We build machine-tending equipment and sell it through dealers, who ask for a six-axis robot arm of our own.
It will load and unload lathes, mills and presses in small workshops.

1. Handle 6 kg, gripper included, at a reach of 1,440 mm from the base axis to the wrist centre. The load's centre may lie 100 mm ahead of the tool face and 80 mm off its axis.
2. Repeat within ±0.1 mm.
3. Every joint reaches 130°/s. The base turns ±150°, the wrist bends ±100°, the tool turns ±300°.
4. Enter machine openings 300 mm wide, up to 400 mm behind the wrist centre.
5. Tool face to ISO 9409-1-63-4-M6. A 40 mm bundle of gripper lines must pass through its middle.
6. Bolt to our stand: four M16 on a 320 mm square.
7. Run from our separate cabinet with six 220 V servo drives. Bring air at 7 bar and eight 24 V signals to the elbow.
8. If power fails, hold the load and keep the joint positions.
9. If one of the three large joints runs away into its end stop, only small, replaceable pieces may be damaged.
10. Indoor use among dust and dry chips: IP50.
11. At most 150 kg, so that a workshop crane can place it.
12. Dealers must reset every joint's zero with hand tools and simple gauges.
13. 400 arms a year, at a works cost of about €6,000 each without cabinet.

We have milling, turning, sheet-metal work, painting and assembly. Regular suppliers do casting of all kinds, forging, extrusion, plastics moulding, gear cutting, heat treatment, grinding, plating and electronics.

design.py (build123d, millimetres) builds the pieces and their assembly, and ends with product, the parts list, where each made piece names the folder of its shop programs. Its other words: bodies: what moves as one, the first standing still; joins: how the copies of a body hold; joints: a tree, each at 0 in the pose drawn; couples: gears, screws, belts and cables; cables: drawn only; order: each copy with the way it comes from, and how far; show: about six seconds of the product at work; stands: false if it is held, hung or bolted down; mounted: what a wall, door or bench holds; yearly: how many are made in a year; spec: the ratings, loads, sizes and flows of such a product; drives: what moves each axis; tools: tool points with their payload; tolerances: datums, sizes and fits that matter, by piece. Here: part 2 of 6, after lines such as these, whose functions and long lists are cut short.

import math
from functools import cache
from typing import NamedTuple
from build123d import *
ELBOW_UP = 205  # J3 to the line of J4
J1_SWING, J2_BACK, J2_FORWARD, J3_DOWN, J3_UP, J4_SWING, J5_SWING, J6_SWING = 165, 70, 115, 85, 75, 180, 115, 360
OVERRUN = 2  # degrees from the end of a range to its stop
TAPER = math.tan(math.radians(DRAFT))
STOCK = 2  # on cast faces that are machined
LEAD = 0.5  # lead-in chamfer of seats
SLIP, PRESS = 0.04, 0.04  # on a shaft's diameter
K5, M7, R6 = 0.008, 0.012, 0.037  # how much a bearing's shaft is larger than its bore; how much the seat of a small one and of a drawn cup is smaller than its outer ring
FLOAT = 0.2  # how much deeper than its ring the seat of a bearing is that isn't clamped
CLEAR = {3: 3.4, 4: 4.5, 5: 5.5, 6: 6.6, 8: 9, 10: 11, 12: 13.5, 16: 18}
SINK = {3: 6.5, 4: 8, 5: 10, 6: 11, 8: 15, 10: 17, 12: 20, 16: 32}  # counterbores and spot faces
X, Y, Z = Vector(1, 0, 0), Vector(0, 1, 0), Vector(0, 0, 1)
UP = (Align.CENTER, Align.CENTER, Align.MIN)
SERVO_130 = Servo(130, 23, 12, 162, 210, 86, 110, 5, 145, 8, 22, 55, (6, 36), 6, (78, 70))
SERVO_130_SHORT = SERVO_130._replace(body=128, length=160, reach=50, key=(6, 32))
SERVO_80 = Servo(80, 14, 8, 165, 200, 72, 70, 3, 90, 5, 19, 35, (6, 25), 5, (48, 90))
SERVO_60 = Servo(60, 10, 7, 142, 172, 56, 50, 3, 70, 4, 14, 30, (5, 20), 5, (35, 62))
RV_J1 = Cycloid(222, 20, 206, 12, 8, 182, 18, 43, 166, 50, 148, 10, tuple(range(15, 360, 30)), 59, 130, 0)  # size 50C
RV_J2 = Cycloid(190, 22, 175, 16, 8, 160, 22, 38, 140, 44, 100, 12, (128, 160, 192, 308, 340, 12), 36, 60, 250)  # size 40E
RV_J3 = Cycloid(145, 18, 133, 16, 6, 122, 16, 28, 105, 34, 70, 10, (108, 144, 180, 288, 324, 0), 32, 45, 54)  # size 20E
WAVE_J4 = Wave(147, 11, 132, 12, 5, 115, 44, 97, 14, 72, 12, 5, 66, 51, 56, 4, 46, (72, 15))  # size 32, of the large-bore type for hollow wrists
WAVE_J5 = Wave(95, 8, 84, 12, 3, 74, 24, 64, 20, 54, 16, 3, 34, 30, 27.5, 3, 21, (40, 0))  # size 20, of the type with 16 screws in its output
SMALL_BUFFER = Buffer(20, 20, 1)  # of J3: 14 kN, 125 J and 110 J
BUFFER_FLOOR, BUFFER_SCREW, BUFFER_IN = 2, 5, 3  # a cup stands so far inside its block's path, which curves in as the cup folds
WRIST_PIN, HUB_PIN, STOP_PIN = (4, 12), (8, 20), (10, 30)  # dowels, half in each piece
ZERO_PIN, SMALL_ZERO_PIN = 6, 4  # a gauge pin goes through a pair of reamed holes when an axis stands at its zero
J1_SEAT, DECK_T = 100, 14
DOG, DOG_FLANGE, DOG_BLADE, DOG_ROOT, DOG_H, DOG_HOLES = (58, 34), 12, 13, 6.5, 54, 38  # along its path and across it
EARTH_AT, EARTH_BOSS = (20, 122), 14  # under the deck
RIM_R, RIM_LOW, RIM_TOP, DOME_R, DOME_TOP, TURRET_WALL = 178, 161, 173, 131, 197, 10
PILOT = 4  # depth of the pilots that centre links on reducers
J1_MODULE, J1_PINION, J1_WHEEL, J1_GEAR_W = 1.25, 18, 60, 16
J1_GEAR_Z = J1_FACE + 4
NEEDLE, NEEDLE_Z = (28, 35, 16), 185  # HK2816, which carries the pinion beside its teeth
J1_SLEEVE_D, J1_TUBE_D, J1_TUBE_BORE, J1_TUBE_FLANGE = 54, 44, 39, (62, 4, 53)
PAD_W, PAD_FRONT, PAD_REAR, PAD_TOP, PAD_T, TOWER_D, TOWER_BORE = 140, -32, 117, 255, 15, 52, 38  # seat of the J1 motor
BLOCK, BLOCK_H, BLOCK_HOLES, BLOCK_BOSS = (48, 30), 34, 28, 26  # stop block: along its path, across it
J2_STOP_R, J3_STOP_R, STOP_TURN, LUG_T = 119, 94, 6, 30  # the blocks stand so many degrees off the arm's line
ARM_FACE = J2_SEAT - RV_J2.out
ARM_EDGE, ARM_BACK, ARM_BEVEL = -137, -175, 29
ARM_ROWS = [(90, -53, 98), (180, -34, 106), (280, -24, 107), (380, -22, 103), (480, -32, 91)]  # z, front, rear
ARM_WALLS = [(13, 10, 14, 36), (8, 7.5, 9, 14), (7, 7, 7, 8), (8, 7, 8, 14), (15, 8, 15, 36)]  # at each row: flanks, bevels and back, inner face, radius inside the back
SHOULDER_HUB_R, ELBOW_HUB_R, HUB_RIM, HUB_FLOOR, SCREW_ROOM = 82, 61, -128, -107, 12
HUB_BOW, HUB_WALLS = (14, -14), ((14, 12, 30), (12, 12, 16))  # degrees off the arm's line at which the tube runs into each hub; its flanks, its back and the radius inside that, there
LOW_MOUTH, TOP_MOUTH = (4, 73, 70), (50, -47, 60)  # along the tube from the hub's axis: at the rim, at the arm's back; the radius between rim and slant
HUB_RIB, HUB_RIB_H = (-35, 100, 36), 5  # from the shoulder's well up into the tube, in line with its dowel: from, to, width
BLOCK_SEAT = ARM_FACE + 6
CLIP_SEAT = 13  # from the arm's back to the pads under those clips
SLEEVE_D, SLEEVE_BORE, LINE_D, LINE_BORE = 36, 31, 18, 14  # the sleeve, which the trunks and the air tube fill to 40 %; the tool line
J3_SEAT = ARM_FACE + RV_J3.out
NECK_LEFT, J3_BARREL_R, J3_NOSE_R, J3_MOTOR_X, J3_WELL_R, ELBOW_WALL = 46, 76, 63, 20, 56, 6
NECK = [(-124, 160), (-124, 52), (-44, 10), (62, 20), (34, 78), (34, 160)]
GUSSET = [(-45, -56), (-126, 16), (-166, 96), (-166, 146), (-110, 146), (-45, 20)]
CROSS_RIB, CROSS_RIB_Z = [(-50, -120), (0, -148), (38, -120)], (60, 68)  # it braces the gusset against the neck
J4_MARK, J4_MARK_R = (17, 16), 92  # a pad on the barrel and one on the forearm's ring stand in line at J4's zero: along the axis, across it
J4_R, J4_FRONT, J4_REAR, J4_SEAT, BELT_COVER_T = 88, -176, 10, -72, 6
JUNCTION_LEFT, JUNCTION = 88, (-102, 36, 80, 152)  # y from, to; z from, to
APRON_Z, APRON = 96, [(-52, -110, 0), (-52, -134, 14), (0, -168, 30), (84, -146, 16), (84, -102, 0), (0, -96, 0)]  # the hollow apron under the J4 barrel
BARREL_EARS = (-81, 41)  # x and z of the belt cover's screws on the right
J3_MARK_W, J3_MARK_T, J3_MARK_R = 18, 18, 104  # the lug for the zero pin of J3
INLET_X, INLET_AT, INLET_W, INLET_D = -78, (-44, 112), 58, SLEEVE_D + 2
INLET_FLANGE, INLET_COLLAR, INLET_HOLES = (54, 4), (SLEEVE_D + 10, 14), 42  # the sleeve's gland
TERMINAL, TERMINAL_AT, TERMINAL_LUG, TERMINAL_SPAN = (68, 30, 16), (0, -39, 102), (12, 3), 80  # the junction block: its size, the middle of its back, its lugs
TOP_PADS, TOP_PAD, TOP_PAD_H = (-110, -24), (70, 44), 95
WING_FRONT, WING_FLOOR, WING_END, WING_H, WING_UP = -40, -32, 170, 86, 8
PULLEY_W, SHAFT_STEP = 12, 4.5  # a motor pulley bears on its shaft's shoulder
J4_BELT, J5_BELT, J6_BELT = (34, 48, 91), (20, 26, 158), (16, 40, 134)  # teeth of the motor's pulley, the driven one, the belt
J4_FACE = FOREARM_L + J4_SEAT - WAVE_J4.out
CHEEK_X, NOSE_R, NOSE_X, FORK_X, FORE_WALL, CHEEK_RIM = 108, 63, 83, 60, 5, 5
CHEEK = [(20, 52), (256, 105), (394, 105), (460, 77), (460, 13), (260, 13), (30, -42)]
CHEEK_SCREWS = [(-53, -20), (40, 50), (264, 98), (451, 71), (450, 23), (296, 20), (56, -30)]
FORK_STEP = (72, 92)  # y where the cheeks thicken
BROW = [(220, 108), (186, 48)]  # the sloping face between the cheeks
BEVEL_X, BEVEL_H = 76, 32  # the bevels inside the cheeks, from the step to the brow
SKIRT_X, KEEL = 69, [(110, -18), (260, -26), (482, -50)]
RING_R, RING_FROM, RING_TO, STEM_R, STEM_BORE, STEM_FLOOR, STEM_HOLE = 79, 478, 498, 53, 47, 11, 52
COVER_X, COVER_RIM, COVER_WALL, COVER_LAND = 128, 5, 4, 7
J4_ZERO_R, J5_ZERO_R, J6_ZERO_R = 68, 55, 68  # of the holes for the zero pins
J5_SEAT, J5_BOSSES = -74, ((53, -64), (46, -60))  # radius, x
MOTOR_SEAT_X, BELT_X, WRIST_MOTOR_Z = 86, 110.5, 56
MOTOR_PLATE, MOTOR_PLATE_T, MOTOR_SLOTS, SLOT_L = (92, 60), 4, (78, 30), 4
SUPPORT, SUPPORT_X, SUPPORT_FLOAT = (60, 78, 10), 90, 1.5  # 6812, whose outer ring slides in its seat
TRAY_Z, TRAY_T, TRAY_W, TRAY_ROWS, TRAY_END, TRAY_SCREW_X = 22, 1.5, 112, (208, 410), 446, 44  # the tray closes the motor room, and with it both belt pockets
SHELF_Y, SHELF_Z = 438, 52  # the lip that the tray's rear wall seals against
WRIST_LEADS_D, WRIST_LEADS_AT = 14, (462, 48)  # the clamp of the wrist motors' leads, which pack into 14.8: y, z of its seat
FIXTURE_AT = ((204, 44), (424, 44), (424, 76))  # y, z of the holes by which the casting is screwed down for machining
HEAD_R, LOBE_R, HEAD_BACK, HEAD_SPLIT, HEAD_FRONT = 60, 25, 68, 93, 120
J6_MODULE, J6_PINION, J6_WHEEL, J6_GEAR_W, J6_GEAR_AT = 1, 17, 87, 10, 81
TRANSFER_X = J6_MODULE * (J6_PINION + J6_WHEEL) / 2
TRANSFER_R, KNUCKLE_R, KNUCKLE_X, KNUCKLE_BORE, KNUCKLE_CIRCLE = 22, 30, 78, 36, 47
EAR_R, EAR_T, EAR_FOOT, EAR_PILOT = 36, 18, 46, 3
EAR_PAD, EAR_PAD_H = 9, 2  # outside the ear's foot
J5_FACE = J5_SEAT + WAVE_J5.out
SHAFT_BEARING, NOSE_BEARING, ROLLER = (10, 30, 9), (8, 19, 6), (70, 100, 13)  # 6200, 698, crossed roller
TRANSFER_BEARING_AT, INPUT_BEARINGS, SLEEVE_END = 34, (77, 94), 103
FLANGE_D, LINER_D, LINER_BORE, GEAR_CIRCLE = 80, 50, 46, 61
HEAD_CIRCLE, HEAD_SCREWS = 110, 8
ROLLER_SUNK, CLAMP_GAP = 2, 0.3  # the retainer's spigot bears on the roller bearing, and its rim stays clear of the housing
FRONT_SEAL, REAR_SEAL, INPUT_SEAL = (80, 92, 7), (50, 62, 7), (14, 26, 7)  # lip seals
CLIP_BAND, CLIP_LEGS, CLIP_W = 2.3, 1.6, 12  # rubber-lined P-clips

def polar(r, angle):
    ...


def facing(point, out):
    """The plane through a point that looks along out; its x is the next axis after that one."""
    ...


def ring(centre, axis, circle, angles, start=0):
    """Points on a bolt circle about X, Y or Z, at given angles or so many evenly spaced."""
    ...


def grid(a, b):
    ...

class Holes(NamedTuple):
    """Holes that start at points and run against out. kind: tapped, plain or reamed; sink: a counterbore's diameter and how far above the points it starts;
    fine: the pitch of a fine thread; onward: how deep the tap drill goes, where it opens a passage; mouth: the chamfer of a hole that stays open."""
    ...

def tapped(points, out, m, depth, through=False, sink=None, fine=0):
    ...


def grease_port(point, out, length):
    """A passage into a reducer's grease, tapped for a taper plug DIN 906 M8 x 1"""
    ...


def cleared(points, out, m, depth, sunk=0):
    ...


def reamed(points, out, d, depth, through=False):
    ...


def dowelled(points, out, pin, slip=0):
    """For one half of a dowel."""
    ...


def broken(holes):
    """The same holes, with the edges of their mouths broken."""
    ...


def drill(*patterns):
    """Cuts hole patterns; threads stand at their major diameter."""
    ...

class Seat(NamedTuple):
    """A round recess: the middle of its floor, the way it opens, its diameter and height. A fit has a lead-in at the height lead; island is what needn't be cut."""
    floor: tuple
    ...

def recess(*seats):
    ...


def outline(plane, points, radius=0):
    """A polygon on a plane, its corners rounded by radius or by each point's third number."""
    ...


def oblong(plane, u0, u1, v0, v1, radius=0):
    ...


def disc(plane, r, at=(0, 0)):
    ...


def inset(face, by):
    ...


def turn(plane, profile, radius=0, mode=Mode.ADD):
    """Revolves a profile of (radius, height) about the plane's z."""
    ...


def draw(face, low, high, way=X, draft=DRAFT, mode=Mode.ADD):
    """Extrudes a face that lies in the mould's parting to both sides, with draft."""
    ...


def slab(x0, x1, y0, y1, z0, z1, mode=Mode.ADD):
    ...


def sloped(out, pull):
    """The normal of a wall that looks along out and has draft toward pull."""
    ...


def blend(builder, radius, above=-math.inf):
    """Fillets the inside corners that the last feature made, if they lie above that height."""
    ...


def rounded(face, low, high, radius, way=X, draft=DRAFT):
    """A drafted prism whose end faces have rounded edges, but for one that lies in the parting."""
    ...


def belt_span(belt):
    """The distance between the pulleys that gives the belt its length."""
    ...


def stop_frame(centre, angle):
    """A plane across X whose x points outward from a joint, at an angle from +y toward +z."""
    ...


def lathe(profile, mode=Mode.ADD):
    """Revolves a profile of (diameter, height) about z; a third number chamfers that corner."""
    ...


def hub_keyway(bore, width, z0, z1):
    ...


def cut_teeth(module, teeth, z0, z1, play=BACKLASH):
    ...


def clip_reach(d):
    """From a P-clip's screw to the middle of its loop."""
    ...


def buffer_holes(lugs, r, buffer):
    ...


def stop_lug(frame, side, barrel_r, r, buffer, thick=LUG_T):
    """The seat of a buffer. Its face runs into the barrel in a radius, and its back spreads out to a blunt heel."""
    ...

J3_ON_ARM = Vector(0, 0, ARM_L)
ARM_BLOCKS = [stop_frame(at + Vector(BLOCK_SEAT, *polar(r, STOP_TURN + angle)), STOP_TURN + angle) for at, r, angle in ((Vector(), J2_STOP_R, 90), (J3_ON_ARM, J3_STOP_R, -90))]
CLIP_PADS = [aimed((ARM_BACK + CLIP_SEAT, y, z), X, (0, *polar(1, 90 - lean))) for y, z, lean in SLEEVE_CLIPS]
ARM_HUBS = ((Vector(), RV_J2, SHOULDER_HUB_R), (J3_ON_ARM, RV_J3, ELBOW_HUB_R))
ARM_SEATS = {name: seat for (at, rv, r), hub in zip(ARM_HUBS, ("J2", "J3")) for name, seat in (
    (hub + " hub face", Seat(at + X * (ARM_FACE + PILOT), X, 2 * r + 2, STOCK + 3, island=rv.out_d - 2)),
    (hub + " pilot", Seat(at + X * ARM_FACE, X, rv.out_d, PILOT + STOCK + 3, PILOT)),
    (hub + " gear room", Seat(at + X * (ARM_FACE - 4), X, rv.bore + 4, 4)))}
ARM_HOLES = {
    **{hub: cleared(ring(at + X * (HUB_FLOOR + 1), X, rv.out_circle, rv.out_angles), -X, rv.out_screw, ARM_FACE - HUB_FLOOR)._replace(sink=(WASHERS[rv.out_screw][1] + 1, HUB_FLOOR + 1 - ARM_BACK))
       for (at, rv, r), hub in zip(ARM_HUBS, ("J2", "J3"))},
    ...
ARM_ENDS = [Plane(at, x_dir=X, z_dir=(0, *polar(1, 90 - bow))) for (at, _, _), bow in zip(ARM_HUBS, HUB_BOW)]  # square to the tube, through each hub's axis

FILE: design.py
def arm_section(plane, front, rear, walls=(0, 0, 0, 5)):
    """Six sides: the flat inner face, two flanks with draft, two bevels and the back; with walls, the hollow inside them."""
    (flank, back, face, radius), lean = walls, 1.4
    knee, heel = ARM_EDGE + 1.7 * back - 1.4 * flank, ARM_BEVEL + back / 2
    half = [(ARM_FACE - face, flank, face / 3), (knee, flank + lean, max(5, radius / 2)), (ARM_BACK + back, heel, radius)]
    return outline(plane, [(x, front + y, r) for x, y, r in half] + [(x, rear - y, r) for x, y, r in half[::-1]])


def arm_tube(hollow=False):
    """The bowed tube, or its hollow. At each end its flanks run on round the hub."""
    ends = [arm_section(plane, -r, r, *[(flank, back, ARM_FACE - HUB_FLOOR, radius)] * hollow) for plane, (_, _, r), (flank, back, radius) in zip(ARM_ENDS, ARM_HUBS, HUB_WALLS)]
    rows = [arm_section(Plane.XY.offset(z), front, rear, *[walls] * hollow) for (z, front, rear), walls in zip(ARM_ROWS, ARM_WALLS)]
    with BuildPart() as tube:
        loft([ends[0], *rows, ends[1]])
        for section, plane, side in zip(ends, ARM_ENDS, (-1, 1)):
            revolve(section.split(Plane(plane.origin, z_dir=plane.y_dir * side)), Axis(plane.origin, X), 180)
    return tube.part


@cache
def arm_body():
    """The lower arm's outside as cast, before its mouths; parted at its inner face."""
    with BuildPart() as arm:
        add(arm_tube())
        for at, _, r in ARM_HUBS:
            draw(disc(facing(at + X * ARM_FACE, X), r - 3), 0, BLOCK_SEAT - ARM_FACE + STOCK)
        for block in ARM_BLOCKS:
            draw(oblong(block.offset(ARM_FACE - BLOCK_SEAT), -BLOCK[1] / 2 - 1, BLOCK[1] / 2 + 1, -BLOCK[0] / 2 - 1, BLOCK[0] / 2 + 1, 3), 0, BLOCK_SEAT - ARM_FACE + STOCK)
    return arm.part


@cache
def arm_room():
    """The tube's hollow with its bosses, pads and rib, the slanted mouths, which sweep down to the hubs' rims, and the well over the screws of J3."""
    start, end, width = HUB_RIB
    with BuildSketch(Plane(X * (HUB_FLOOR + HUB_RIB_H), x_dir=(0, *polar(-1, RV_J2.pin)), z_dir=X)) as rib:
        with Locations(((start + end) / 2, 0)):
            SlotOverall(end - start, width)
    with BuildPart() as room:
        add(arm_tube(hollow=True))
        for plane, (rim, back, radius), past in zip(ARM_ENDS, (LOW_MOUTH, TOP_MOUTH), (-100, 100)):
            beyond = (ARM_BACK + (ARM_BACK - HUB_RIM) / 10, back + (back - rim) / 10)
            extrude(outline(Plane(plane.origin, x_dir=X, z_dir=-plane.y_dir), [(HUB_RIM, past), (HUB_RIM, rim, radius), beyond, (beyond[0], past)]), amount=130, both=True)
        for pad in CLIP_PADS:
            extrude(oblong(Plane(pad), clip_reach(SLEEVE_D).X + 6, 8, -CLIP_W / 2 - 1, CLIP_W / 2 + 1, 3), amount=-CLIP_SEAT / 2, mode=Mode.SUBTRACT)
        holes = [polar(RV_J3.out_circle / 2, angle) for angle in (*RV_J3.out_angles, RV_J3.pin)]
        draw(inset(outline(facing(J3_ON_ARM + X * (ARM_BACK - 1), X), holes), -SCREW_ROOM), 0, HUB_RIM - ARM_BACK + 8)
        for block in ARM_BLOCKS:
            extrude(oblong(block, -12, 12, -BLOCK[0] / 2, BLOCK[0] / 2, 10), amount=-BLOCK_BOSS, mode=Mode.SUBTRACT)
        add(rounded(rib.sketch.face(), -2 * HUB_RIB_H, 0, 3, draft=10), mode=Mode.SUBTRACT)
    return room.part


def make_lower_arm():
    with BuildPart() as arm:
        add(arm_body())
        add(arm_room(), mode=Mode.SUBTRACT)
        for block in ARM_BLOCKS:
            extrude(oblong(block, -BLOCK[1] / 2 - 2, BLOCK[1] / 2 + 2, -BLOCK[0] / 2 - 2, BLOCK[0] / 2 + 2), amount=STOCK + 1, mode=Mode.SUBTRACT)
        recess(*ARM_SEATS.values())
        drill(*ARM_HOLES.values())
    return arm.part


# ================================================================ elbow
J4 = Vector(0, 0, ELBOW_UP)
J4_MOTOR = J4 + Vector(math.sqrt(belt_span(J4_BELT) ** 2 - WING_UP ** 2), WING_FRONT, WING_UP)
J3_LUGS = [(stop_frame((0, 0, 0), STOP_TURN - 90 + J3_UP + OVERRUN), 1), (stop_frame((0, 0, 0), STOP_TURN - 90 - J3_DOWN - OVERRUN), -1)]
REAR = facing(J4 + Y * J4_REAR, Y)  # its x is the elbow's z, its y the elbow's x
BARREL_SCREWS, EAR_POINTS = [polar(J4_R - 5.5, a) for a in (30, 150)], [(z * BARREL_EARS[1], BARREL_EARS[0]) for z in (1, -1)]
WING_SCREWS = BARREL_SCREWS + EAR_POINTS + [(WING_UP + z * (WING_H / 2 - 8), WING_END - 8) for z in (1, -1)]
J3_MARK = stop_frame((0, 0, 0), STOP_TURN - 90)
JUNCTION_MID = Vector(JUNCTION_LEFT, (JUNCTION[0] + JUNCTION[1]) / 2, (JUNCTION[2] + JUNCTION[3]) / 2)
JUNCTION_SIZE = JUNCTION[1] - JUNCTION[0], JUNCTION[3] - JUNCTION[2]
JUNCTION_SCREWS = grid(JUNCTION_SIZE[0] - 14, JUNCTION_SIZE[1] - 20)
AIR_OUT_X = -26  # the air outlet in the rear wall
AIR_OUT_AT = (AIR_OUT_X, NECK[-1][0] + AIR_OUT_X * TAPER, 95)
BUSH_X, BUSH = 68, (24, 20, 29)  # hole, bore, flange
BUSH_AT = (BUSH_X, -44, JUNCTION[2] - 2 + BUSH_X * TAPER)  # for the leads of J3 and of the tool
FRONT_BUSH_AT, REAR_BUSH_AT = (APRON[3][0], -120, 132), (BUSH_X, JUNCTION[1] + 2 - BUSH_X * TAPER, 108)  # for those of J4, and of the wrist
TERMINAL_SEAT = facing(TERMINAL_AT, X)
TERMINAL_POINTS = [(side * TERMINAL_SPAN / 2, -6) for side in (1, -1)]
ELBOW_EARTH_AT = (74, 12, 136)
NUT_PLATE = 62
NUT_FLOOR = Plane((J4_MOTOR.X, WING_FLOOR, J4_MOTOR.Z), x_dir=X, z_dir=Y)
NUT_SEAT = oblong(NUT_FLOOR, -NUT_PLATE / 2 - SLOT_L / 2 - 1, NUT_PLATE / 2 + SLOT_L / 2 + 1, -NUT_PLATE / 2 - 1, NUT_PLATE / 2 + 1, 9)
J4_SLOT = NUT_FLOOR * SlotCenterToCenter(SLOT_L, SERVO_60.pilot + 0.2).face()  # the motor slides in it to tighten its belt
ELBOW_SEATS = {
    "J3 seat": Seat(X * J3_SEAT, -X, RV_J3.flange_d + 5, 27, island=RV_J3.body_d - 8),
    "J3 bore": Seat(X * (J3_SEAT + RV_J3.spigot + 1), -X, RV_J3.body_d, RV_J3.spigot + 1, RV_J3.spigot + 1, RV_J3.body_d - 12),
    "J3 motor seat": Seat(X * J3_MOTOR_X, X, 2 * J3_WELL_R - 4, STOCK + 2, island=SERVO_80.pilot - 8),
    "J3 motor pilot": Seat(X * (J3_MOTOR_X - 15), X, SERVO_80.pilot, 15, 15, SERVO_80.pilot - 8),
    "inlet": Seat((J3_SEAT + ELBOW_WALL + 1, *INLET_AT), -X, INLET_D, J3_SEAT + ELBOW_WALL + 1 - INLET_X),
    "rear face": Seat(J4 + Y * J4_REAR, Y, 2 * J4_R + 2, STOCK + 1, island=WAVE_J4.flange_d),
    "J4 seat": Seat(J4 + Y * J4_SEAT, Y, WAVE_J4.flange_d + 1, STOCK + 3, island=WAVE_J4.body_d - 8),
    "J4 bore": Seat(J4 + Y * (J4_SEAT - 15), Y, WAVE_J4.body_d, 15, 15, WAVE_J4.body_d - 8)}
ELBOW_HOLES = {
    "J3 case": tapped(ring(X * J3_SEAT, X, RV_J3.circle, RV_J3.screws), -X, RV_J3.screw, 14),
    "J3 motor": tapped(ring(X * J3_MOTOR_X, X, SERVO_80.circle, 4, 45), X, SERVO_80.screw, 9),
    "J4 case": tapped(ring(J4 + Y * J4_SEAT, Y, WAVE_J4.circle, WAVE_J4.screws), Y, WAVE_J4.screw, 15, True),
    "J4 motor": Holes(ring(NUT_FLOOR.origin, Y, SERVO_60.circle, 4, 45), Y, CLEAR[SERVO_60.screw] + SLOT_L, WING_FLOOR - WING_FRONT, through=True),
    "belt cover": tapped([REAR.from_local_coords(p) for p in WING_SCREWS], Y, 4, 10),
    "junction cover": tapped([JUNCTION_MID + Vector(0, y, z) for y, z in JUNCTION_SCREWS], X, 4, 9),
    "pads": broken(tapped([(x, y, ELBOW_UP + TOP_PAD_H) for y in TOP_PADS for x in (-26, 26)], Z, 6, 9)),
    "bush": Holes([BUSH_AT], sloped(-Z, X), BUSH[0], 9, through=True),
    "front bush": Holes([FRONT_BUSH_AT], X, BUSH[0], ELBOW_WALL + 2, through=True),
    "rear bush": Holes([REAR_BUSH_AT], sloped(Y, X), BUSH[0], 15, through=True),
    "gland": tapped([(INLET_X, INLET_AT[0] + y, INLET_AT[1] + z) for y, z in grid(INLET_HOLES, INLET_HOLES)], -X, 4, 9),
    "junction block": tapped([TERMINAL_SEAT.from_local_coords(p) for p in TERMINAL_POINTS], X, 4, 12, True),
    "earth": tapped([ELBOW_EARTH_AT], X, 5, 10, sink=(SINK[10], STOCK + 1)),  # left bare
    "J3 zero": broken(reamed([J3_MARK.from_local_coords((J3_STOP_R, 0, -J3_MARK_T))], -X, ZERO_PIN, J3_MARK_T, True)),
    "J4 zero": reamed([J4 + Vector(0, J4_FRONT, -J4_ZERO_R)], -Y, ZERO_PIN, ELBOW_WALL, True),
    "J3 vent": grease_port((-24, *polar(J3_BARREL_R, -45)), (0, *polar(1, -45)), J3_BARREL_R - RV_J3.body_d / 2 + 7),
    "air outlet": tapped([AIR_OUT_AT], sloped(Y, -X), 10, ELBOW_WALL + 1, True, fine=1),
    **buffer_holes(J3_LUGS, J3_STOP_R, SMALL_BUFFER)}


def j4_mark(start):
    """A pad on the right, from a point on J4 to the rear."""
    return rounded(oblong(Plane(start - X * (J4_MARK_R - 18), x_dir=Y, z_dir=X), 0, J4_MARK[0], -J4_MARK[1] / 2, J4_MARK[1] / 2, 3), -18, 0, 1.5)


@cache
def elbow_body():
    """The elbow's outside as cast, parted at x = 0."""
    with BuildPart() as elbow:
        turn(facing(J4, Y), [(0, J4_FRONT), (J4_R, J4_FRONT, 5), (J4_R, J4_REAR + STOCK), (0, J4_REAR + STOCK)])
        for y in TOP_PADS:
            add(rounded(oblong(Plane.YZ, y - TOP_PAD[1] / 2, y + TOP_PAD[1] / 2, ELBOW_UP + 60, ELBOW_UP + TOP_PAD_H + STOCK + 0.5, 4), -TOP_PAD[0] / 2, TOP_PAD[0] / 2, 1.5))
            blend(elbow, 4)
        with BuildPart():
            extrude(outline(facing(J4 + Y * (WING_FRONT - STOCK), Y), [(WING_UP - WING_H / 2 - 3, 0), (WING_UP + WING_H / 2 + 3, 0), (WING_UP + WING_H / 2, WING_END, 12), (WING_UP - WING_H / 2, WING_END, 12)]), amount=J4_REAR - WING_FRONT + 2 * STOCK)
        add(rounded(outline(Plane.YZ, NECK, 14), J3_SEAT - 1, NECK_LEFT, 5))
        blend(elbow, 10)
        turn(facing((0, 0, 0), X), [(0, J3_SEAT - STOCK), (J3_BARREL_R - 1.2, J3_SEAT - STOCK), (J3_BARREL_R, 0), (J3_NOSE_R + 1, 30, 30), (J3_NOSE_R, NECK_LEFT + 6, 3), (0, NECK_LEFT + 6)])
        add(rounded(outline(Plane.YZ, GUSSET, 8), -6, 6, 3))
        blend(elbow, 6)
        draw(oblong(Plane.YZ, JUNCTION[0] - 2, JUNCTION[1] + 2, JUNCTION[2] - 2, JUNCTION[3] + 2, 8), 0, JUNCTION_LEFT + STOCK)
        blend(elbow, 3)
        with BuildPart():
            extrude(outline(Plane.XY.offset(APRON_Z), APRON), amount=ELBOW_UP - APRON_Z)
            draw(oblong(Plane.YZ, J4_FRONT, 10, APRON_Z, ELBOW_UP), -J4_R, J4_R, mode=Mode.INTERSECT)
        with BuildPart():
            extrude(outline(Plane.XY, CROSS_RIB), amount=APRON_Z)
            draw(oblong(Plane.YZ, J4_FRONT, 0, *CROSS_RIB_Z), -J4_R, J4_R, mode=Mode.INTERSECT)
        add(j4_mark(J4 + Y * (J4_FRONT + 2)))
        y, z = INLET_AT
        draw(oblong(Plane.YZ.offset(J3_SEAT + 4), y - INLET_W / 2 - 4, y + INLET_W / 2 + 4, z - INLET_W / 2 - 4, z + INLET_W / 2 + 4, 10), INLET_X - J3_SEAT - 4, 0, draft=8)
        blend(elbow, 4)
        for frame, side in J3_LUGS:
            stop_lug(frame, side, J3_BARREL_R, J3_STOP_R, SMALL_BUFFER, LUG_T - 10)
        draw(oblong(J3_MARK, J3_BARREL_R - 8, J3_MARK_R, -J3_MARK_W / 2, J3_MARK_W / 2, 7), -J3_MARK_T, 0)
        with Locations(facing(J4 + Y * (J4_REAR + STOCK), Y)):
            Cylinder(J4_R + 2, 100, align=UP, mode=Mode.SUBTRACT)
        for z, x in EAR_POINTS:
            add(rounded(oblong(Plane.YZ.offset(x + 11), J4_REAR - 16, J4_REAR + STOCK, ELBOW_UP + z - 7, ELBOW_UP + z + 7, 1.5), -17, 0, 1))
    return elbow.part


@cache
def elbow_rooms():
    """The J4 barrel with the belt pocket, the junction room with the apron's hollow, and the two wells of J3."""
    bore, seat = J4_R - ELBOW_WALL, WAVE_J4.body_d / 2 - 3
    with BuildPart() as barrel:
        turn(facing(J4, Y), [(0, J4_FRONT - 3), (STEM_R + 4, J4_FRONT - 3), (STEM_R + 4, J4_FRONT + ELBOW_WALL), (bore, J4_FRONT + ELBOW_WALL, 6), (bore, J4_SEAT - 14, 5), (seat, J4_SEAT - 14), (seat, J4_SEAT + STOCK),
                             (bore - 1, J4_SEAT + STOCK, 1.5), (bore, J4_REAR + STOCK + 1), (0, J4_REAR + STOCK + 1)])
        extrude(oblong(facing(J4 + Y * (WING_FLOOR + STOCK), Y), WING_UP + 5 - WING_H / 2, WING_UP + WING_H / 2 - 5, 0, WING_END - 8, 18), amount=J4_REAR - WING_FLOOR + 1)
        with Locations(*[REAR.location * Pos(*p) for p in BARREL_SCREWS]):
            Cylinder(5.5, 32, mode=Mode.SUBTRACT)
    with BuildPart() as junction:
        front, rear = NECK[0][0] + ELBOW_WALL, NECK[-1][0] - ELBOW_WALL
        extrude(outline(Plane.YZ.offset(J3_SEAT + ELBOW_WALL - 1), [(front, 150), (front, 57), (-62, 28), (40, 40), (rear, 76), (rear, 150)], 6), amount=NECK_LEFT - J3_SEAT - 2 * ELBOW_WALL + 1)
        extrude(oblong(Plane.YZ, JUNCTION[0] + 13, JUNCTION[1] - 13, JUNCTION[2] + 7, JUNCTION[3] - 7, 6), amount=JUNCTION_LEFT + STOCK + 1)
        floor = APRON_Z + ELBOW_WALL + 1
        extrude(inset(outline(Plane.XY.offset(floor), APRON), ELBOW_WALL), amount=ELBOW_UP - floor, dir=Z)
        slab(0, JUNCTION_LEFT - 14, JUNCTION[0] - 12, JUNCTION[0] + 20, floor, JUNCTION[3] - 7)
        with Locations(facing(J4, Y)):
            Cylinder(J4_R - 0.5, 400, mode=Mode.SUBTRACT)
        with Locations(facing(J4 + Y * (J4_REAR - 14), Y)):
            Cylinder(J4_R + 2 + ELBOW_WALL, 100, align=UP, mode=Mode.SUBTRACT)
        with Locations(facing((0, 0, 0), X)):
            Cylinder(J3_BARREL_R - 3, 200, mode=Mode.SUBTRACT)
        for u, v in TERMINAL_POINTS:
            extrude(oblong(TERMINAL_SEAT, u - 6, u + 6, -TERMINAL_AT[2], v + 6, 4), amount=-12, mode=Mode.SUBTRACT)
        extrude(disc(facing(ELBOW_EARTH_AT, X).offset(STOCK), EARTH_BOSS / 2), amount=-30, mode=Mode.SUBTRACT)
    with BuildPart() as wells:
        inner, wide, waist = SERVO_80.pilot / 2 - 3, RV_J3.body_d / 2 - 3, J3_BARREL_R - 10
        turn(facing((0, 0, 0), X), [(0, J3_SEAT - STOCK - 1), (wide, J3_SEAT - STOCK - 1), (wide, J3_SEAT + 21), (waist, J3_SEAT + 21, 3), (waist, J3_MOTOR_X - 14, 8), (inner, J3_MOTOR_X - 14), (inner + 0.5, J3_MOTOR_X + STOCK),
                                    (J3_WELL_R - 1, J3_MOTOR_X + STOCK, 1), (J3_WELL_R, NECK_LEFT + 7), (0, NECK_LEFT + 7)])
    return barrel.part, junction.part, wells.part


def make_elbow():
    with BuildPart() as elbow:
        add(elbow_body())
        add(elbow_rooms(), mode=Mode.SUBTRACT)
        slab(0, WING_END + 1, J4_REAR, J4_REAR + 5, ELBOW_UP + WING_UP - WING_H / 2 - 4, ELBOW_UP + J4_R, Mode.SUBTRACT)
        slab(-J4_R - 2, BARREL_EARS[0] + 12, J4_REAR, J4_REAR + 5, ELBOW_UP - J4_R, ELBOW_UP + J4_R, Mode.SUBTRACT)
        slab(J4_R + 2, WING_END + 1, WING_FRONT - 5, WING_FRONT, ELBOW_UP - WING_H, ELBOW_UP + WING_H, Mode.SUBTRACT)
        slab(JUNCTION_LEFT, JUNCTION_LEFT + 5, JUNCTION[0] - 3, JUNCTION[1] + 3, JUNCTION[2] - 3, JUNCTION[3] + 3, Mode.SUBTRACT)
        slab(-TOP_PAD[0], TOP_PAD[0], J4_FRONT, J4_REAR, ELBOW_UP + TOP_PAD_H, ELBOW_UP + TOP_PAD_H + 5, Mode.SUBTRACT)
        extrude(NUT_SEAT, amount=STOCK + 1, mode=Mode.SUBTRACT)
        extrude(J4_SLOT, amount=WING_FRONT - WING_FLOOR - 1, mode=Mode.SUBTRACT)
        recess(*ELBOW_SEATS.values())
        drill(*ELBOW_HOLES.values())
    return elbow.part


# ================================================================ forearm
WRIST_MOTORS = {side: Vector(side * MOTOR_SEAT_X, math.sqrt(belt_span(belt) ** 2 - WRIST_MOTOR_Z ** 2), WRIST_MOTOR_Z) for side, belt in ((-1, J5_BELT), (1, J6_BELT))}
MOTOR_WINDOW, PLUG_WINDOW = (SERVO_60.frame + SLOT_L + 3, SERVO_60.frame + 4), 54
TRAY_SCREWS = [(x * TRAY_SCREW_X, y) for x in (1, -1) for y in TRAY_ROWS]
FOREARM_SEATS = {
    "stem face": Seat(Y * (J4_FACE + PILOT), Y, 2 * STEM_R + 4, STOCK + 2, island=STEM_HOLE - 6),
    "J4 pilot": Seat(Y * J4_FACE, Y, WAVE_J4.out_d, PILOT, PILOT, STEM_HOLE - 6),
    "stem hole": Seat(Y * (J4_FACE - STEM_FLOOR - STOCK - 1), Y, STEM_HOLE, STEM_FLOOR + STOCK + 1, island=STEM_HOLE - 6),
    "screw face": Seat(Y * (J4_FACE - STEM_FLOOR), -Y, WAVE_J4.out_circle + SINK[5] + 2, 5),
    "J5 seat": Seat(X * J5_SEAT, -X, WAVE_J5.flange_d + 2, STOCK + 2, island=WAVE_J5.body_d - 8),
    "J5 bore": Seat(X * (J5_BOSSES[1][1] + 1), -X, WAVE_J5.body_d, J5_BOSSES[1][1] + 1 - J5_SEAT, J5_BOSSES[1][1] + 1 - J5_SEAT, WAVE_J5.body_d - 8),
    "support face": Seat(X * (SUPPORT_X + SUPPORT[2]), X, SUPPORT[1] + 18, STOCK + 1, island=SUPPORT[1] - 14),
    "support seat": Seat(X * (SUPPORT_X - SUPPORT_FLOAT), X, SUPPORT[1], SUPPORT[2] + SUPPORT_FLOAT, SUPPORT[2] + SUPPORT_FLOAT, SUPPORT[1] - 14),
    "support way": Seat(X * (NOSE_X - 1), X, WAVE_J5.body_d + 1, SUPPORT_X - NOSE_X + 1, island=SUPPORT[1] - 14)}
FOREARM_HOLES = {
    "J4 output": cleared(ring(Y * J4_FACE, Y, WAVE_J4.out_circle, WAVE_J4.out_screws), Y, WAVE_J4.out_screw, STEM_FLOOR),
    "J4 dowel": dowelled(ring(Y * J4_FACE, Y, WAVE_J4.pin[0], (-WAVE_J4.pin[1],)), Y, WRIST_PIN),
    "J4 zero": reamed([(0, RING_TO, -J4_ZERO_R)], Y, ZERO_PIN, FORE_WALL + 3, True),
    "J5 zero": reamed([(-NOSE_X - FORE_WALL, -J5_ZERO_R, 0)], -X, SMALL_ZERO_PIN, NOSE_X + FORE_WALL + J5_BOSSES[0][1], True),
    "zero plug": tapped([(-NOSE_X - FORE_WALL, -J5_ZERO_R, 0)], -X, 5, 8),  # a set screw shuts the hole against dust
    "J5 case": tapped(ring(X * J5_SEAT, X, WAVE_J5.circle, WAVE_J5.screws), -X, WAVE_J5.screw, J5_BOSSES[1][1] - J5_SEAT, True),
    "clamp": tapped([(clip_reach(WRIST_LEADS_D).X, *WRIST_LEADS_AT)], -Z, 5, 10),
    "tray": tapped([(x, y, TRAY_Z) for x, y in TRAY_SCREWS], -Z, 4, 13, True),
    **{f"fixture {side}": cleared([(side * (FORK_X + FORE_WALL), y, z) for y, z in FIXTURE_AT], X * side, 6, FORE_WALL) for side in (1, -1)},
    **{f"cover {side}": tapped([(side * CHEEK_X, y, z) for y, z in CHEEK_SCREWS], X * side, 4, 9) for side in (1, -1)},
    **{f"motor {side}": tapped([at + Vector(0, y, z) for y, z in grid(*MOTOR_SLOTS)], X * side, 4, 10) for side, at in WRIST_MOTORS.items()}}


@cache
def cheek(by=0):
    """The side view of a cheek and its cover, on x = 0, smaller all round by so much."""
    with BuildSketch() as side:
        Circle(NOSE_R)
        add(outline(Plane.XY, [(*p, r) for p, r in zip(CHEEK, (0, 120, 40, 20, 18, 120, 0))]))
        fillet([v for v in side.vertices() if 0 < v.X < NOSE_R and abs(math.hypot(v.X, v.Y) - NOSE_R) < 0.01], 50)
    return Plane.YZ * (inset(side.sketch.face(), by) if by else side.sketch.face())


@cache
def cheek_inside(by, boss):
    """The inside of a cheek or cover, with a boss round each cover screw."""
    with BuildSketch() as inside:
        add(Plane.YZ.to_local_coords(cheek(by)))
        with Locations(*CHEEK_SCREWS):
            Circle(boss, mode=Mode.SUBTRACT)
    return Plane.YZ * inside.sketch.face()

def bevel(wall=0):
    """What the bevels take off the cheeks, up to the brow; with wall, so much more on every side."""
    (y0, z0), (y1, z1), ((top, top_z), (lip, lip_z)) = *CHEEK[:2], BROW
    along, brow = Vector(0, y1 - y0, z1 - z0).normalized(), Vector(0, top_z - lip_z, lip - top).normalized()
    half = [(FORK_X + wall, -BEVEL_H - wall / 4), (BEVEL_X + 1.15 * wall, 0), (BEVEL_X + 1.15 * wall + 4, 8)]
    with BuildPart(mode=Mode.PRIVATE) as wedge:
        extrude(outline(Plane((0, y0, z0), x_dir=-X, z_dir=along), half + [(-u, v) for u, v in half[::-1]]), amount=y1 - y0)
        split(bisect_by=Plane(Vector(0, top, top_z) + brow * wall, z_dir=brow), keep=Keep.BOTTOM)
        split(bisect_by=Plane.XZ.offset(-FORK_STEP[0]), keep=Keep.BOTTOM)
    return wedge.part


@cache
def forearm_body():
    """The forearm's outside as cast, parted at x = 0, before the fork and the pockets."""
    with BuildPart() as forearm:
        draw(cheek(-1.8), -CHEEK_X - STOCK, CHEEK_X + STOCK, draft=1)
        add(rounded(outline(Plane.YZ, [(KEEL[0][0], 10, 6), *[(*p, r) for p, r in zip(KEEL, (6, 200, 6))], (KEEL[2][0], 40, 6), (430, 60, 6)]), -SKIRT_X, SKIRT_X, 3))
        turn(facing((0, 0, 0), Y), [(0, 446), (62, 446), (RING_R - 6, RING_FROM, 3), (RING_R, RING_FROM, 2), (RING_R, RING_TO - 1, 2), (STEM_R, RING_TO, 3), (STEM_R, J4_FACE + PILOT + STOCK), (0, J4_FACE + PILOT + STOCK + 1)])
        add(j4_mark(Y * (RING_FROM + 1)))
    return forearm.part


@cache
def forearm_rooms():
    """The fork with the motor room, the windows for the motors and their plugs and the stem's bore, and the two belt pockets."""
    half = [(NOSE_X, -NOSE_R - 10), (NOSE_X, FORK_STEP[0], 8), (FORK_X, FORK_STEP[1], 8), (FORK_X, RING_FROM, 8)]
    (top, top_z), (lip, lip_z) = BROW
    deck = [(lip, lip_z, 2), (lip + 9, lip_z, 2), (top + 2, 90, 10), (CHEEK[1][0], CHEEK[1][1] - FORE_WALL + 0.5, 60), (CHEEK[2][0] - 2, CHEEK[2][1] - FORE_WALL + 0.5, 30), (452, 72, 10),
            (455, SHELF_Z + FORE_WALL, 3), (SHELF_Y, SHELF_Z + FORE_WALL, 2), (SHELF_Y, SHELF_Z, 2), (RING_FROM + 5, SHELF_Z), (RING_FROM + 5, 140), (top, 140), (top, top_z)]
    with BuildPart() as fork:
        extrude(outline(Plane.XY.offset(-RING_R - 6), half + [(-p[0], *p[1:]) for p in half[::-1]]), amount=RING_R + 6 + CHEEK[1][1] + 6)
        extrude(outline(Plane.YZ, deck), amount=NOSE_X + 1, both=True, mode=Mode.SUBTRACT)
        add(bevel())
        under = [(KEEL[0][0] - 10, -RING_R), (KEEL[0][0] - 10, -28), (CHEEK[5][0], CHEEK[5][1] - 2), (RING_FROM, CHEEK[5][1] - 2), (RING_FROM, -RING_R)]
        extrude(outline(Plane.YZ, under), amount=SKIRT_X - FORE_WALL - 1, both=True)
        with BuildPart():  # the lower half of the ring is a dish
            turn(facing((0, 0, 0), Y), [(0, RING_FROM - 1), (RING_R - 6, RING_FROM - 1), (RING_R - 7, RING_TO - FORE_WALL - 2, 3), (0, RING_TO - FORE_WALL - 2)])
            slab(-FORK_X, FORK_X, RING_FROM - 1, RING_TO, -RING_R, 0, Mode.INTERSECT)
        (r1, x1), (r2, x2) = J5_BOSSES
        extrude(disc(Plane.YZ.offset(x1), 5.5, (-J5_ZERO_R, 0)), amount=-NOSE_X - x1 - 1, mode=Mode.SUBTRACT)
        turn(facing((0, 0, 0), X), [(0, -NOSE_X - 1), (r1 + 0.5, -NOSE_X - 1), (r1, x1, 3), (r2, x1), (r2, x2, 2), (0, x2)], mode=Mode.SUBTRACT)
        for x, y in TRAY_SCREWS:
            bracket = [(TRAY_SCREW_X - 6, 0), (TRAY_SCREW_X + 4.5, 0), (TRAY_SCREW_X + 5.5, 2.5), (FORK_X + 1, 2.5), (FORK_X + 1, 12), (TRAY_SCREW_X - 6, 12)]  # it bridges the edge seal
            extrude(outline(Plane.XZ.offset(-y), [(math.copysign(u, x), TRAY_Z + v) for u, v in bracket]), amount=7, both=True, mode=Mode.SUBTRACT)
        extrude(disc(facing(FOREARM_HOLES["clamp"].points[0], Z), 7), amount=SHELF_Z - WRIST_LEADS_AT[1], mode=Mode.SUBTRACT)
        floor = J4_FACE - STEM_FLOOR - STOCK
        turn(facing((0, 0, 0), Y), [(0, RING_FROM - 1), (STEM_BORE + 1, RING_FROM - 1), (STEM_BORE, floor, 2), (STEM_HOLE / 2 - 3, floor), (STEM_HOLE / 2 - 3, J4_FACE + PILOT + 5), (0, J4_FACE + PILOT + 5)])
        turn(facing((0, 0, 0), X), [(0, J5_SEAT - STOCK), (WAVE_J5.body_d / 2 - 3, J5_SEAT - STOCK), (WAVE_J5.body_d / 2 - 3, 0), (SUPPORT[1] / 2 - 6, 0), (SUPPORT[1] / 2 - 6, CHEEK_X - 6), (0, CHEEK_X - 6)])
        for side, at in WRIST_MOTORS.items():
            w, h = MOTOR_WINDOW
            extrude(oblong(Plane.YZ.offset(side * (FORK_X - 1)), at.Y - w / 2, at.Y + w / 2, at.Z - h / 2, at.Z + h / 2, 3), amount=MOTOR_SEAT_X + STOCK - FORK_X + 1, dir=X * side)
            extrude(oblong(Plane.YZ.offset(side * (1 - FORK_X)), at.Y - PLUG_WINDOW / 2, at.Y + PLUG_WINDOW / 2, at.Z - PLUG_WINDOW / 2, at.Z + PLUG_WINDOW / 2, 10), amount=FORE_WALL + 2, dir=-X * side)
    pockets = []
    for side, at in WRIST_MOTORS.items():
        near, far = FORK_X + FORE_WALL, NOSE_X + FORE_WALL
        with BuildPart() as pocket:
            extrude(Pos(side * near, 0, 0) * cheek_inside(CHEEK_RIM, 5.5), amount=CHEEK_X + STOCK + 1 - near, dir=X * side)
            extrude(outline(Plane.XY, [(0, -100), (side * far, -100), (side * far, FORK_STEP[0] + 3, 10), (side * (near - 1), FORK_STEP[1] + 4), (0, FORK_STEP[1] + 4)]), amount=100, both=True, mode=Mode.SUBTRACT)
            add(bevel(FORE_WALL), mode=Mode.SUBTRACT)
            for end in (1, -1):
                slab(0, side * (MOTOR_SEAT_X + STOCK), at.Y + end * (MOTOR_WINDOW[0] / 2 - 1), at.Y + end * MOTOR_PLATE[0] / 2, at.Z - MOTOR_SLOTS[1] / 2 - 7, at.Z + MOTOR_SLOTS[1] / 2 + 7, Mode.SUBTRACT)
            if side > 0:
                turn(facing((0, 0, 0), X), [(0, 0), (SUPPORT[1] / 2 + 9, 0), (SUPPORT[1] / 2 + 7, SUPPORT_X + SUPPORT[2] + STOCK), (0, SUPPORT_X + SUPPORT[2] + STOCK)], mode=Mode.SUBTRACT)
            else:
                turn(facing((0, 0, 0), -X), [(0, STOCK - J5_SEAT), (WAVE_J5.flange_d / 2 + 1.5, STOCK - J5_SEAT), (WAVE_J5.flange_d / 2 + 2, far + 1), (0, far + 1)])
        pockets.append(pocket.part)
    return fork.part, *pockets


def make_forearm():
    with BuildPart() as forearm:
        add(forearm_body())
        add(forearm_rooms(), mode=Mode.SUBTRACT)
        for side, at in WRIST_MOTORS.items():
            slab(side * CHEEK_X, side * (CHEEK_X + 5), -100, RING_FROM, -100, 120, Mode.SUBTRACT)
            slab(side * MOTOR_SEAT_X, side * (MOTOR_SEAT_X + STOCK + 1), at.Y - MOTOR_PLATE[0] / 2 - 1, at.Y + MOTOR_PLATE[0] / 2 + 1, at.Z - MOTOR_SLOTS[1] / 2 - 8, at.Z + MOTOR_SLOTS[1] / 2 + 8, Mode.SUBTRACT)
        recess(*FOREARM_SEATS.values())
        drill(*FOREARM_HOLES.values())
    return forearm.part


COVER_HOLES = cleared([(COVER_RIM, y, z) for y, z in CHEEK_SCREWS], X, 4, COVER_RIM)


COVER_H = COVER_X - CHEEK_X


@cache
def cover_body():
    """The left fork cover's outside as cast; its rim is faced down to x = 0."""
    with BuildPart() as cover:
        draw(Pos(-STOCK, 0, 0) * cheek(), 0, STOCK + COVER_RIM)
        with BuildPart() as crown:
            draw(Pos(COVER_RIM - 1, 0, 0) * cheek(3.5), 0, COVER_H - COVER_RIM + 1, draft=18)
            fillet(crown.faces().sort_by(Axis.X)[-1].edges(), 5)
            with Locations(*[facing((COVER_RIM, y, z), X) for y, z in CHEEK_SCREWS]):
                Cone(4.6, 7, COVER_H, align=UP, mode=Mode.SUBTRACT)
    return cover.part


@cache
def cover_room():
    with BuildPart() as room:
        draw(Pos(-STOCK - 1, 0, 0) * cheek(COVER_LAND), 0, COVER_H - COVER_WALL + STOCK + 1, draft=14)
        with Locations(*[facing((-STOCK - 1, y, z), X) for y, z in CHEEK_SCREWS]):
            Cone(7.5, 10.5, COVER_H, align=UP, mode=Mode.SUBTRACT)
    return room.part


@cache
def make_left_cover():
    with BuildPart() as cover:
        add(cover_body())
        add(cover_room(), mode=Mode.SUBTRACT)
        split(bisect_by=Plane.YZ, keep=Keep.TOP)
        drill(COVER_HOLES)
    return cover.part


def make_right_cover():
    return mirror(make_left_cover(), Plane.YZ)


# ================================================================ wrist
EAR_X = J5_FACE - EAR_PILOT
FOOT_X = EAR_X + EAR_T / 2 + 1
GEAR_FLOOR = J6_GEAR_AT - 2
TRANSFER = Vector(TRANSFER_X, 0, 0)
HEAD_POINTS = lambda s: ring(Y * -s, Y, HEAD_CIRCLE, HEAD_SCREWS, 180 / HEAD_SCREWS)
HEAD_DOWELS = lambda s: ring(Y * -s, Y, HEAD_CIRCLE, 2)
WRIST_SEATS = {
    "gear room": Seat(Y * -GEAR_FLOOR, -Y, J6_MODULE * (J6_WHEEL + 2) + 4, HEAD_SPLIT - GEAR_FLOOR, island=LINER_D - 4),
    "seal seat": Seat(Y * (REAR_SEAL[2] - GEAR_FLOOR), -Y, REAR_SEAL[1], REAR_SEAL[2], REAR_SEAL[2], LINER_D - 4),
    "passage": Seat(Y * (STOCK + 2 - HEAD_BACK), -Y, LINER_D + 4, GEAR_FLOOR - HEAD_BACK, island=LINER_D - 4),
    "transfer way": Seat(TRANSFER - Y * (TRANSFER_BEARING_AT + 11), -Y, SHAFT_BEARING[1] + 2 * LEAD, HEAD_SPLIT - TRANSFER_BEARING_AT - 11),
    "transfer bearing": Seat(TRANSFER - Y * TRANSFER_BEARING_AT, -Y, SHAFT_BEARING[1] - M7, 11, 11),
    "mitre room": Seat(TRANSFER - Y * 5, -Y, SHAFT_BEARING[1] - 3, TRANSFER_BEARING_AT - 5),
    "knuckle face": Seat(X * KNUCKLE_X, X, 2 * KNUCKLE_R + 2, STOCK + 1),
    "knuckle bore": Seat(X * (TRANSFER_X - 14), X, KNUCKLE_BORE, KNUCKLE_X - TRANSFER_X + 14, KNUCKLE_X - TRANSFER_X + 14)}
WRIST_HOLES = {
    "housing": tapped(HEAD_POINTS(HEAD_SPLIT), -Y, 4, 10),
    "dowels": reamed(HEAD_DOWELS(HEAD_SPLIT), -Y, 4, 7),
    "ear": cleared([(FOOT_X, -GEAR_FLOOR + 4, z) for z in (-12, 12)], -Y, 5, GEAR_FLOOR - 4 - HEAD_BACK, HEAD_SPLIT - GEAR_FLOOR + 4),
    "ear dowel": reamed([(FOOT_X, -HEAD_BACK, 0)], Y, 4, 7),
    "sleeve": tapped(ring(X * KNUCKLE_X, X, KNUCKLE_CIRCLE, 4, 45), X, 4, 11),
    "grease": tapped([TRANSFER - Z * KNUCKLE_R], -Z, 8, KNUCKLE_R - KNUCKLE_BORE / 2 + 1, True, fine=1),
    "vent": grease_port(ring(Y * -(GEAR_FLOOR + HEAD_SPLIT) / 2, Y, 2 * HEAD_R, (225,))[0], Vector(-1, 0, -1).normalized(), HEAD_R - J6_MODULE * J6_WHEEL / 2 + 1)}


@cache
def head_outline(s):
    """The wrist's head across J6: a ring with a lobe for the pinion."""
    with BuildSketch() as pear:
        Circle(HEAD_R)
        with Locations((TRANSFER_X, 0)):
            Circle(LOBE_R)
        fillet([v for v in pear.vertices() if abs(v.Y) > 5], 30)
    return Plane.XZ.offset(s) * pear.sketch.face()


@cache
def wrist_body():
    """The wrist's outside as cast, parted at z = 0."""
    with BuildPart() as wrist:
        extrude(head_outline(HEAD_BACK - 5), amount=HEAD_SPLIT - HEAD_BACK + 10, dir=-Y)
        draw(oblong(Plane.XY, -100, 100, -HEAD_SPLIT - STOCK - 1, STOCK + 1 - HEAD_BACK), -HEAD_R - 1, HEAD_R + 1, Z, mode=Mode.INTERSECT)
        turn(facing(TRANSFER, -Y), [(0, 0), (TRANSFER_R, 0), (TRANSFER_R, HEAD_BACK), (0, HEAD_BACK)])
        blend(wrist, 2.5)
        turn(facing((0, 0, 0), X), [(0, TRANSFER_X - TRANSFER_R - 1), (TRANSFER_R + 2, TRANSFER_X - TRANSFER_R, 6), (TRANSFER_R + 2, TRANSFER_X + 4, 4), (KNUCKLE_R, TRANSFER_X + 10, 4), (KNUCKLE_R, KNUCKLE_X + 5), (0, KNUCKLE_X + 5)])
        draw(disc(Plane.XY, 9, (TRANSFER_X, 0)), -KNUCKLE_R, 0, Z, 2)
        draw(oblong(Plane.XY, -100, KNUCKLE_X + STOCK + 1, -120, 50), -HEAD_R - 1, HEAD_R + 1, Z, mode=Mode.INTERSECT)
    return wrist.part


@cache
def wrist_room():
    with BuildPart() as room:
        wide = J6_MODULE * J6_WHEEL / 2
        turn(facing((0, 0, 0), -Y), [(0, HEAD_BACK - STOCK - 1), (LINER_D / 2 - 1, HEAD_BACK - STOCK - 1), (LINER_D / 2 - 1, GEAR_FLOOR + STOCK), (wide - 1, GEAR_FLOOR + STOCK, 2), (wide, HEAD_SPLIT + STOCK + 1), (0, HEAD_SPLIT + STOCK + 1)])
    return room.part


def make_wrist_body():
    with BuildPart() as wrist:
        add(wrist_body())
        add(wrist_room(), mode=Mode.SUBTRACT)
        slab(-100, 100, -HEAD_SPLIT - 5, -HEAD_SPLIT, -100, 100, Mode.SUBTRACT)
        slab(-HEAD_R - 1, EAR_X + EAR_T + 1, -HEAD_BACK, 5 - HEAD_BACK, -HEAD_R, HEAD_R, Mode.SUBTRACT)
        recess(*WRIST_SEATS.values())
        drill(*WRIST_HOLES.values())
    return wrist.part


EAR_SEAT = Seat(X * J5_FACE, -X, WAVE_J5.out_d, EAR_PILOT, EAR_PILOT)
EAR_HOLES = {
    "output": cleared(ring(X * (EAR_X + EAR_T), X, WAVE_J5.out_circle, WAVE_J5.out_screws), X, WAVE_J5.out_screw, EAR_T - EAR_PILOT),
    "foot": tapped([(p[0], -HEAD_BACK, p[2]) for p in WRIST_HOLES["ear"].points], -Y, 5, 12),
    "dowel": reamed(WRIST_HOLES["ear dowel"].points, -Y, 4, 7),
    "J5 dowel": dowelled(ring(X * J5_FACE, X, WAVE_J5.pin[0], (WAVE_J5.pin[1],)), -X, WRIST_PIN),
    "zero": reamed([(EAR_X, -J5_ZERO_R, 0)], -X, SMALL_ZERO_PIN, EAR_T, True)}


@cache
def ear_outline():
    with BuildSketch() as side:
        Circle(EAR_R)
        add(outline(Plane.XY, [(-HEAD_BACK, -EAR_FOOT / 2 + 3), (0, -EAR_FOOT / 2 - 8), (0, EAR_FOOT / 2 + 8), (-HEAD_BACK, EAR_FOOT / 2 - 3)]))
        fillet([v for v in side.vertices() if -HEAD_BACK + 1 < v.X < -1 and abs(v.Y) > 1], 20)
    return Plane.YZ.offset(EAR_X) * side.sketch.face()


def make_wrist_ear():
    with BuildPart() as ear:
        extrude(Pos(-EAR_PAD_H, 0, 0) * ear_outline(), amount=EAR_T + EAR_PAD_H, dir=X)
        slab(EAR_X - EAR_PAD_H, EAR_X, EAR_PAD - HEAD_BACK, EAR_R + 1, -EAR_R - 1, EAR_R + 1, Mode.SUBTRACT)
        recess(EAR_SEAT)
        drill(*EAR_HOLES.values())
    return ear.part


ROLLER_FRONT = HEAD_FRONT - ROLLER_SUNK
ROLLER_AT = ROLLER_FRONT - ROLLER[2]
GEAR_HUB_D = ROLLER[0] + 7
HOUSING_SEATS = {
    "roller seat": Seat(Y * -ROLLER_AT, -Y, ROLLER[1], HEAD_FRONT - ROLLER_AT, HEAD_FRONT - ROLLER_AT),
    "relief": Seat(Y * (2 - ROLLER_AT), -Y, ROLLER[1] - 12, 2),
    "way": Seat(Y * -HEAD_SPLIT, -Y, GEAR_HUB_D + 2, ROLLER_AT - 2 - HEAD_SPLIT),
    "nose bearing": Seat(TRANSFER - Y * (HEAD_SPLIT + NOSE_BEARING[2] + FLOAT), Y, NOSE_BEARING[1] - M7, NOSE_BEARING[2] + FLOAT, NOSE_BEARING[2] + FLOAT),
    "nose relief": Seat(TRANSFER - Y * (HEAD_SPLIT + NOSE_BEARING[2] + 1.5), Y, NOSE_BEARING[1] - 4, 1.5)}
HOUSING_HOLES = {
    "screws": cleared(HEAD_POINTS(HEAD_FRONT), -Y, 4, HEAD_FRONT - HEAD_SPLIT),
    "dowels": reamed(HEAD_DOWELS(HEAD_SPLIT), Y, 4 + SLIP, 7),
    "zero": reamed([(J6_ZERO_R, -HEAD_FRONT, 0)], -Y, SMALL_ZERO_PIN, 8)}  # for a gauge that sits on the tool flange's dowel hole


def make_flange_housing():
    with BuildPart() as housing:
        extrude(head_outline(HEAD_SPLIT), amount=HEAD_FRONT - HEAD_SPLIT, dir=-Y)
        chamfer(housing.faces().sort_by(Axis.Y)[0].edges(), 1)
        recess(*HOUSING_SEATS.values())
        drill(*HOUSING_HOLES.values())
    return housing.part


# ================================================================ gears and tube of J1
J1_CARRIER_END, CARRIER_FLOOR = 2 - RV_J1.spigot, 14
J1_TUBE_L = DOME_TOP - J1_SEAT - J1_CARRIER_END
TUBE_GROOVE, TUBE_GROOVES = (J1_TUBE_D - 2.4, 2), (J1_TUBE_L - 9, 8)  # diameter and width; where one starts in the turret and one in the reducer
J1_TUBE = [(J1_TUBE_BORE, -J1_TUBE_FLANGE[1], 1.5), (J1_TUBE_FLANGE[0], -J1_TUBE_FLANGE[1], LEAD), (J1_TUBE_FLANGE[0], 0), (J1_TUBE_D - 2 * SLIP, 0),
           (J1_TUBE_D - 2 * SLIP, J1_TUBE_L, LEAD), (J1_TUBE_BORE, J1_TUBE_L, 1.2)]
J1_TUBE_HOLES = cleared(ring((0, 0, -J1_TUBE_FLANGE[1]), Z, J1_TUBE_FLANGE[2], 4, 45), -Z, 4, J1_TUBE_FLANGE[1])


def make_j1_cable_tube():
    d, width = TUBE_GROOVE
    with BuildPart() as tube:
        lathe(J1_TUBE)
        for start in TUBE_GROOVES:
            lathe([(d, start), (J1_TUBE_D, start), (J1_TUBE_D, start + width), (d, start + width)], Mode.SUBTRACT)
        drill(J1_TUBE_HOLES)
    return tube.part


J1_GEAR_KEY = 4
J1_GEAR = [(J1_SLEEVE_D, 0, LEAD), (J1_MODULE * (J1_WHEEL + 2), 0, LEAD), (J1_MODULE * (J1_WHEEL + 2), J1_GEAR_W, LEAD), (J1_SLEEVE_D, J1_GEAR_W, LEAD)]


def make_j1_centre_gear():
    with BuildPart() as gear:
        lathe(J1_GEAR)
        hub_keyway(J1_SLEEVE_D, J1_GEAR_KEY, 0, J1_GEAR_W)
        cut_teeth(J1_MODULE, J1_WHEEL, 0, J1_GEAR_W)
    return gear.part


# z runs from the motor's flange along its shaft
JOURNAL = NEEDLE[0] - 0.01, PAD_TOP - NEEDLE_Z - NEEDLE[2] - 1, PAD_TOP - NEEDLE_Z + 1  # the needles' track: diameter, from, to
PINION_HUB, PINION_NECK = (32, 12), 19
PINION_TEETH = PAD_TOP - J1_GEAR_Z - J1_GEAR_W - 1, PAD_TOP - J1_GEAR_Z + 1
PINION_SCREW = PINION_TEETH[1] - 7
J1_PINION_BLANK = [(SERVO_130.shaft, PINION_HUB[1], LEAD), (*PINION_HUB, LEAD), (PINION_HUB[0], JOURNAL[1]), JOURNAL[:2], (JOURNAL[0], JOURNAL[2], 1), (PINION_NECK, JOURNAL[2]), (PINION_NECK, PINION_TEETH[0]),
                   (J1_MODULE * (J1_PINION + 2), PINION_TEETH[0]), (J1_MODULE * (J1_PINION + 2), PINION_TEETH[1], LEAD), (SINK[6], PINION_TEETH[1]), (SINK[6], PINION_SCREW), (CLEAR[6], PINION_SCREW),
                   (CLEAR[6], SERVO_130_SHORT.reach), (SERVO_130.shaft, SERVO_130_SHORT.reach)]
KEYWAY_END = SERVO_130_SHORT.reach - 5
PINION_RELIEF = Holes([(PINION_HUB[0] / 2, 0, KEYWAY_END)], X, 7, 7, through=True)  # where the slotting tool runs out


def make_j1_pinion():
    with BuildPart() as pinion:
        lathe(J1_PINION_BLANK)
        hub_keyway(SERVO_130.shaft, SERVO_130.key[0], PINION_HUB[1], KEYWAY_END)
        drill(PINION_RELIEF)
        cut_teeth(J1_MODULE, J1_PINION, *PINION_TEETH)
    return pinion.part


# ================================================================ stops; z = 0 on their seats
BLOCK_HOLE_SET = {
    "screws": cleared([(0, v * BLOCK_HOLES / 2, BLOCK_H - 10) for v in (1, -1)], Z, 8, BLOCK_H - 10, 10),
    "zero": reamed([(0, 0, BLOCK_H)], Z, ZERO_PIN, 10),
    "dowel": dowelled([(0, 0, 0)], -Z, STOP_PIN, SLIP)}


def make_stop_block():
    with BuildPart() as block:
        extrude(oblong(Plane.XY, -BLOCK[1] / 2, BLOCK[1] / 2, -BLOCK[0] / 2, BLOCK[0] / 2, 2), amount=BLOCK_H)
        drill(*BLOCK_HOLE_SET.values())
    return block.part


def buffer_profile(b):
    return [(CLEAR[BUFFER_SCREW], 0), (b.d, 0), (b.d, b.height), (b.d - 2 * b.wall, b.height), (b.d - 2 * b.wall, BUFFER_FLOOR), (CLEAR[BUFFER_SCREW], BUFFER_FLOOR)]


@cache
def make_buffer(b):
    with BuildPart() as buffer:
        lathe(buffer_profile(b))
    return buffer.part


DOG_HOLE_SET = {
    "screws": cleared([(0, v * DOG_HOLES / 2, DOG_FLANGE) for v in (1, -1)], Z, 10, DOG_FLANGE, DOG_ROOT),
    "dowel": dowelled([(0, 0, 0)], -Z, STOP_PIN, SLIP)}


def dog_outline():
    half = [(DOG[0] / 2, 0, 0), (DOG[0] / 2, DOG_FLANGE, 0), (DOG_BLADE / 2, DOG_FLANGE, DOG_ROOT), (DOG_BLADE / 2, DOG_H, 0)]
    return outline(Plane.YZ.offset(DOG[1] / 2), half + [(-y, z, r) for y, z, r in half[::-1]])


def make_j1_dog():
    """The tip of its mild steel blade meets the lug. It bears the drive's peak of 9 kN; a runaway of 280 J bends it at 12 to 20 kN, and it is replaced."""
    with BuildPart() as dog:
        extrude(dog_outline(), amount=-DOG[1])
        drill(*DOG_HOLE_SET.values())
    return dog.part


# ================================================================ pulleys and tube of J4 and J5; the pulleys' z = 0 is on the reducer's input
def pulley_holes(wave):
    return cleared(ring((0, 0, PULLEY_W), Z, wave.in_circle, 6), Z, wave.in_screw, PULLEY_W)
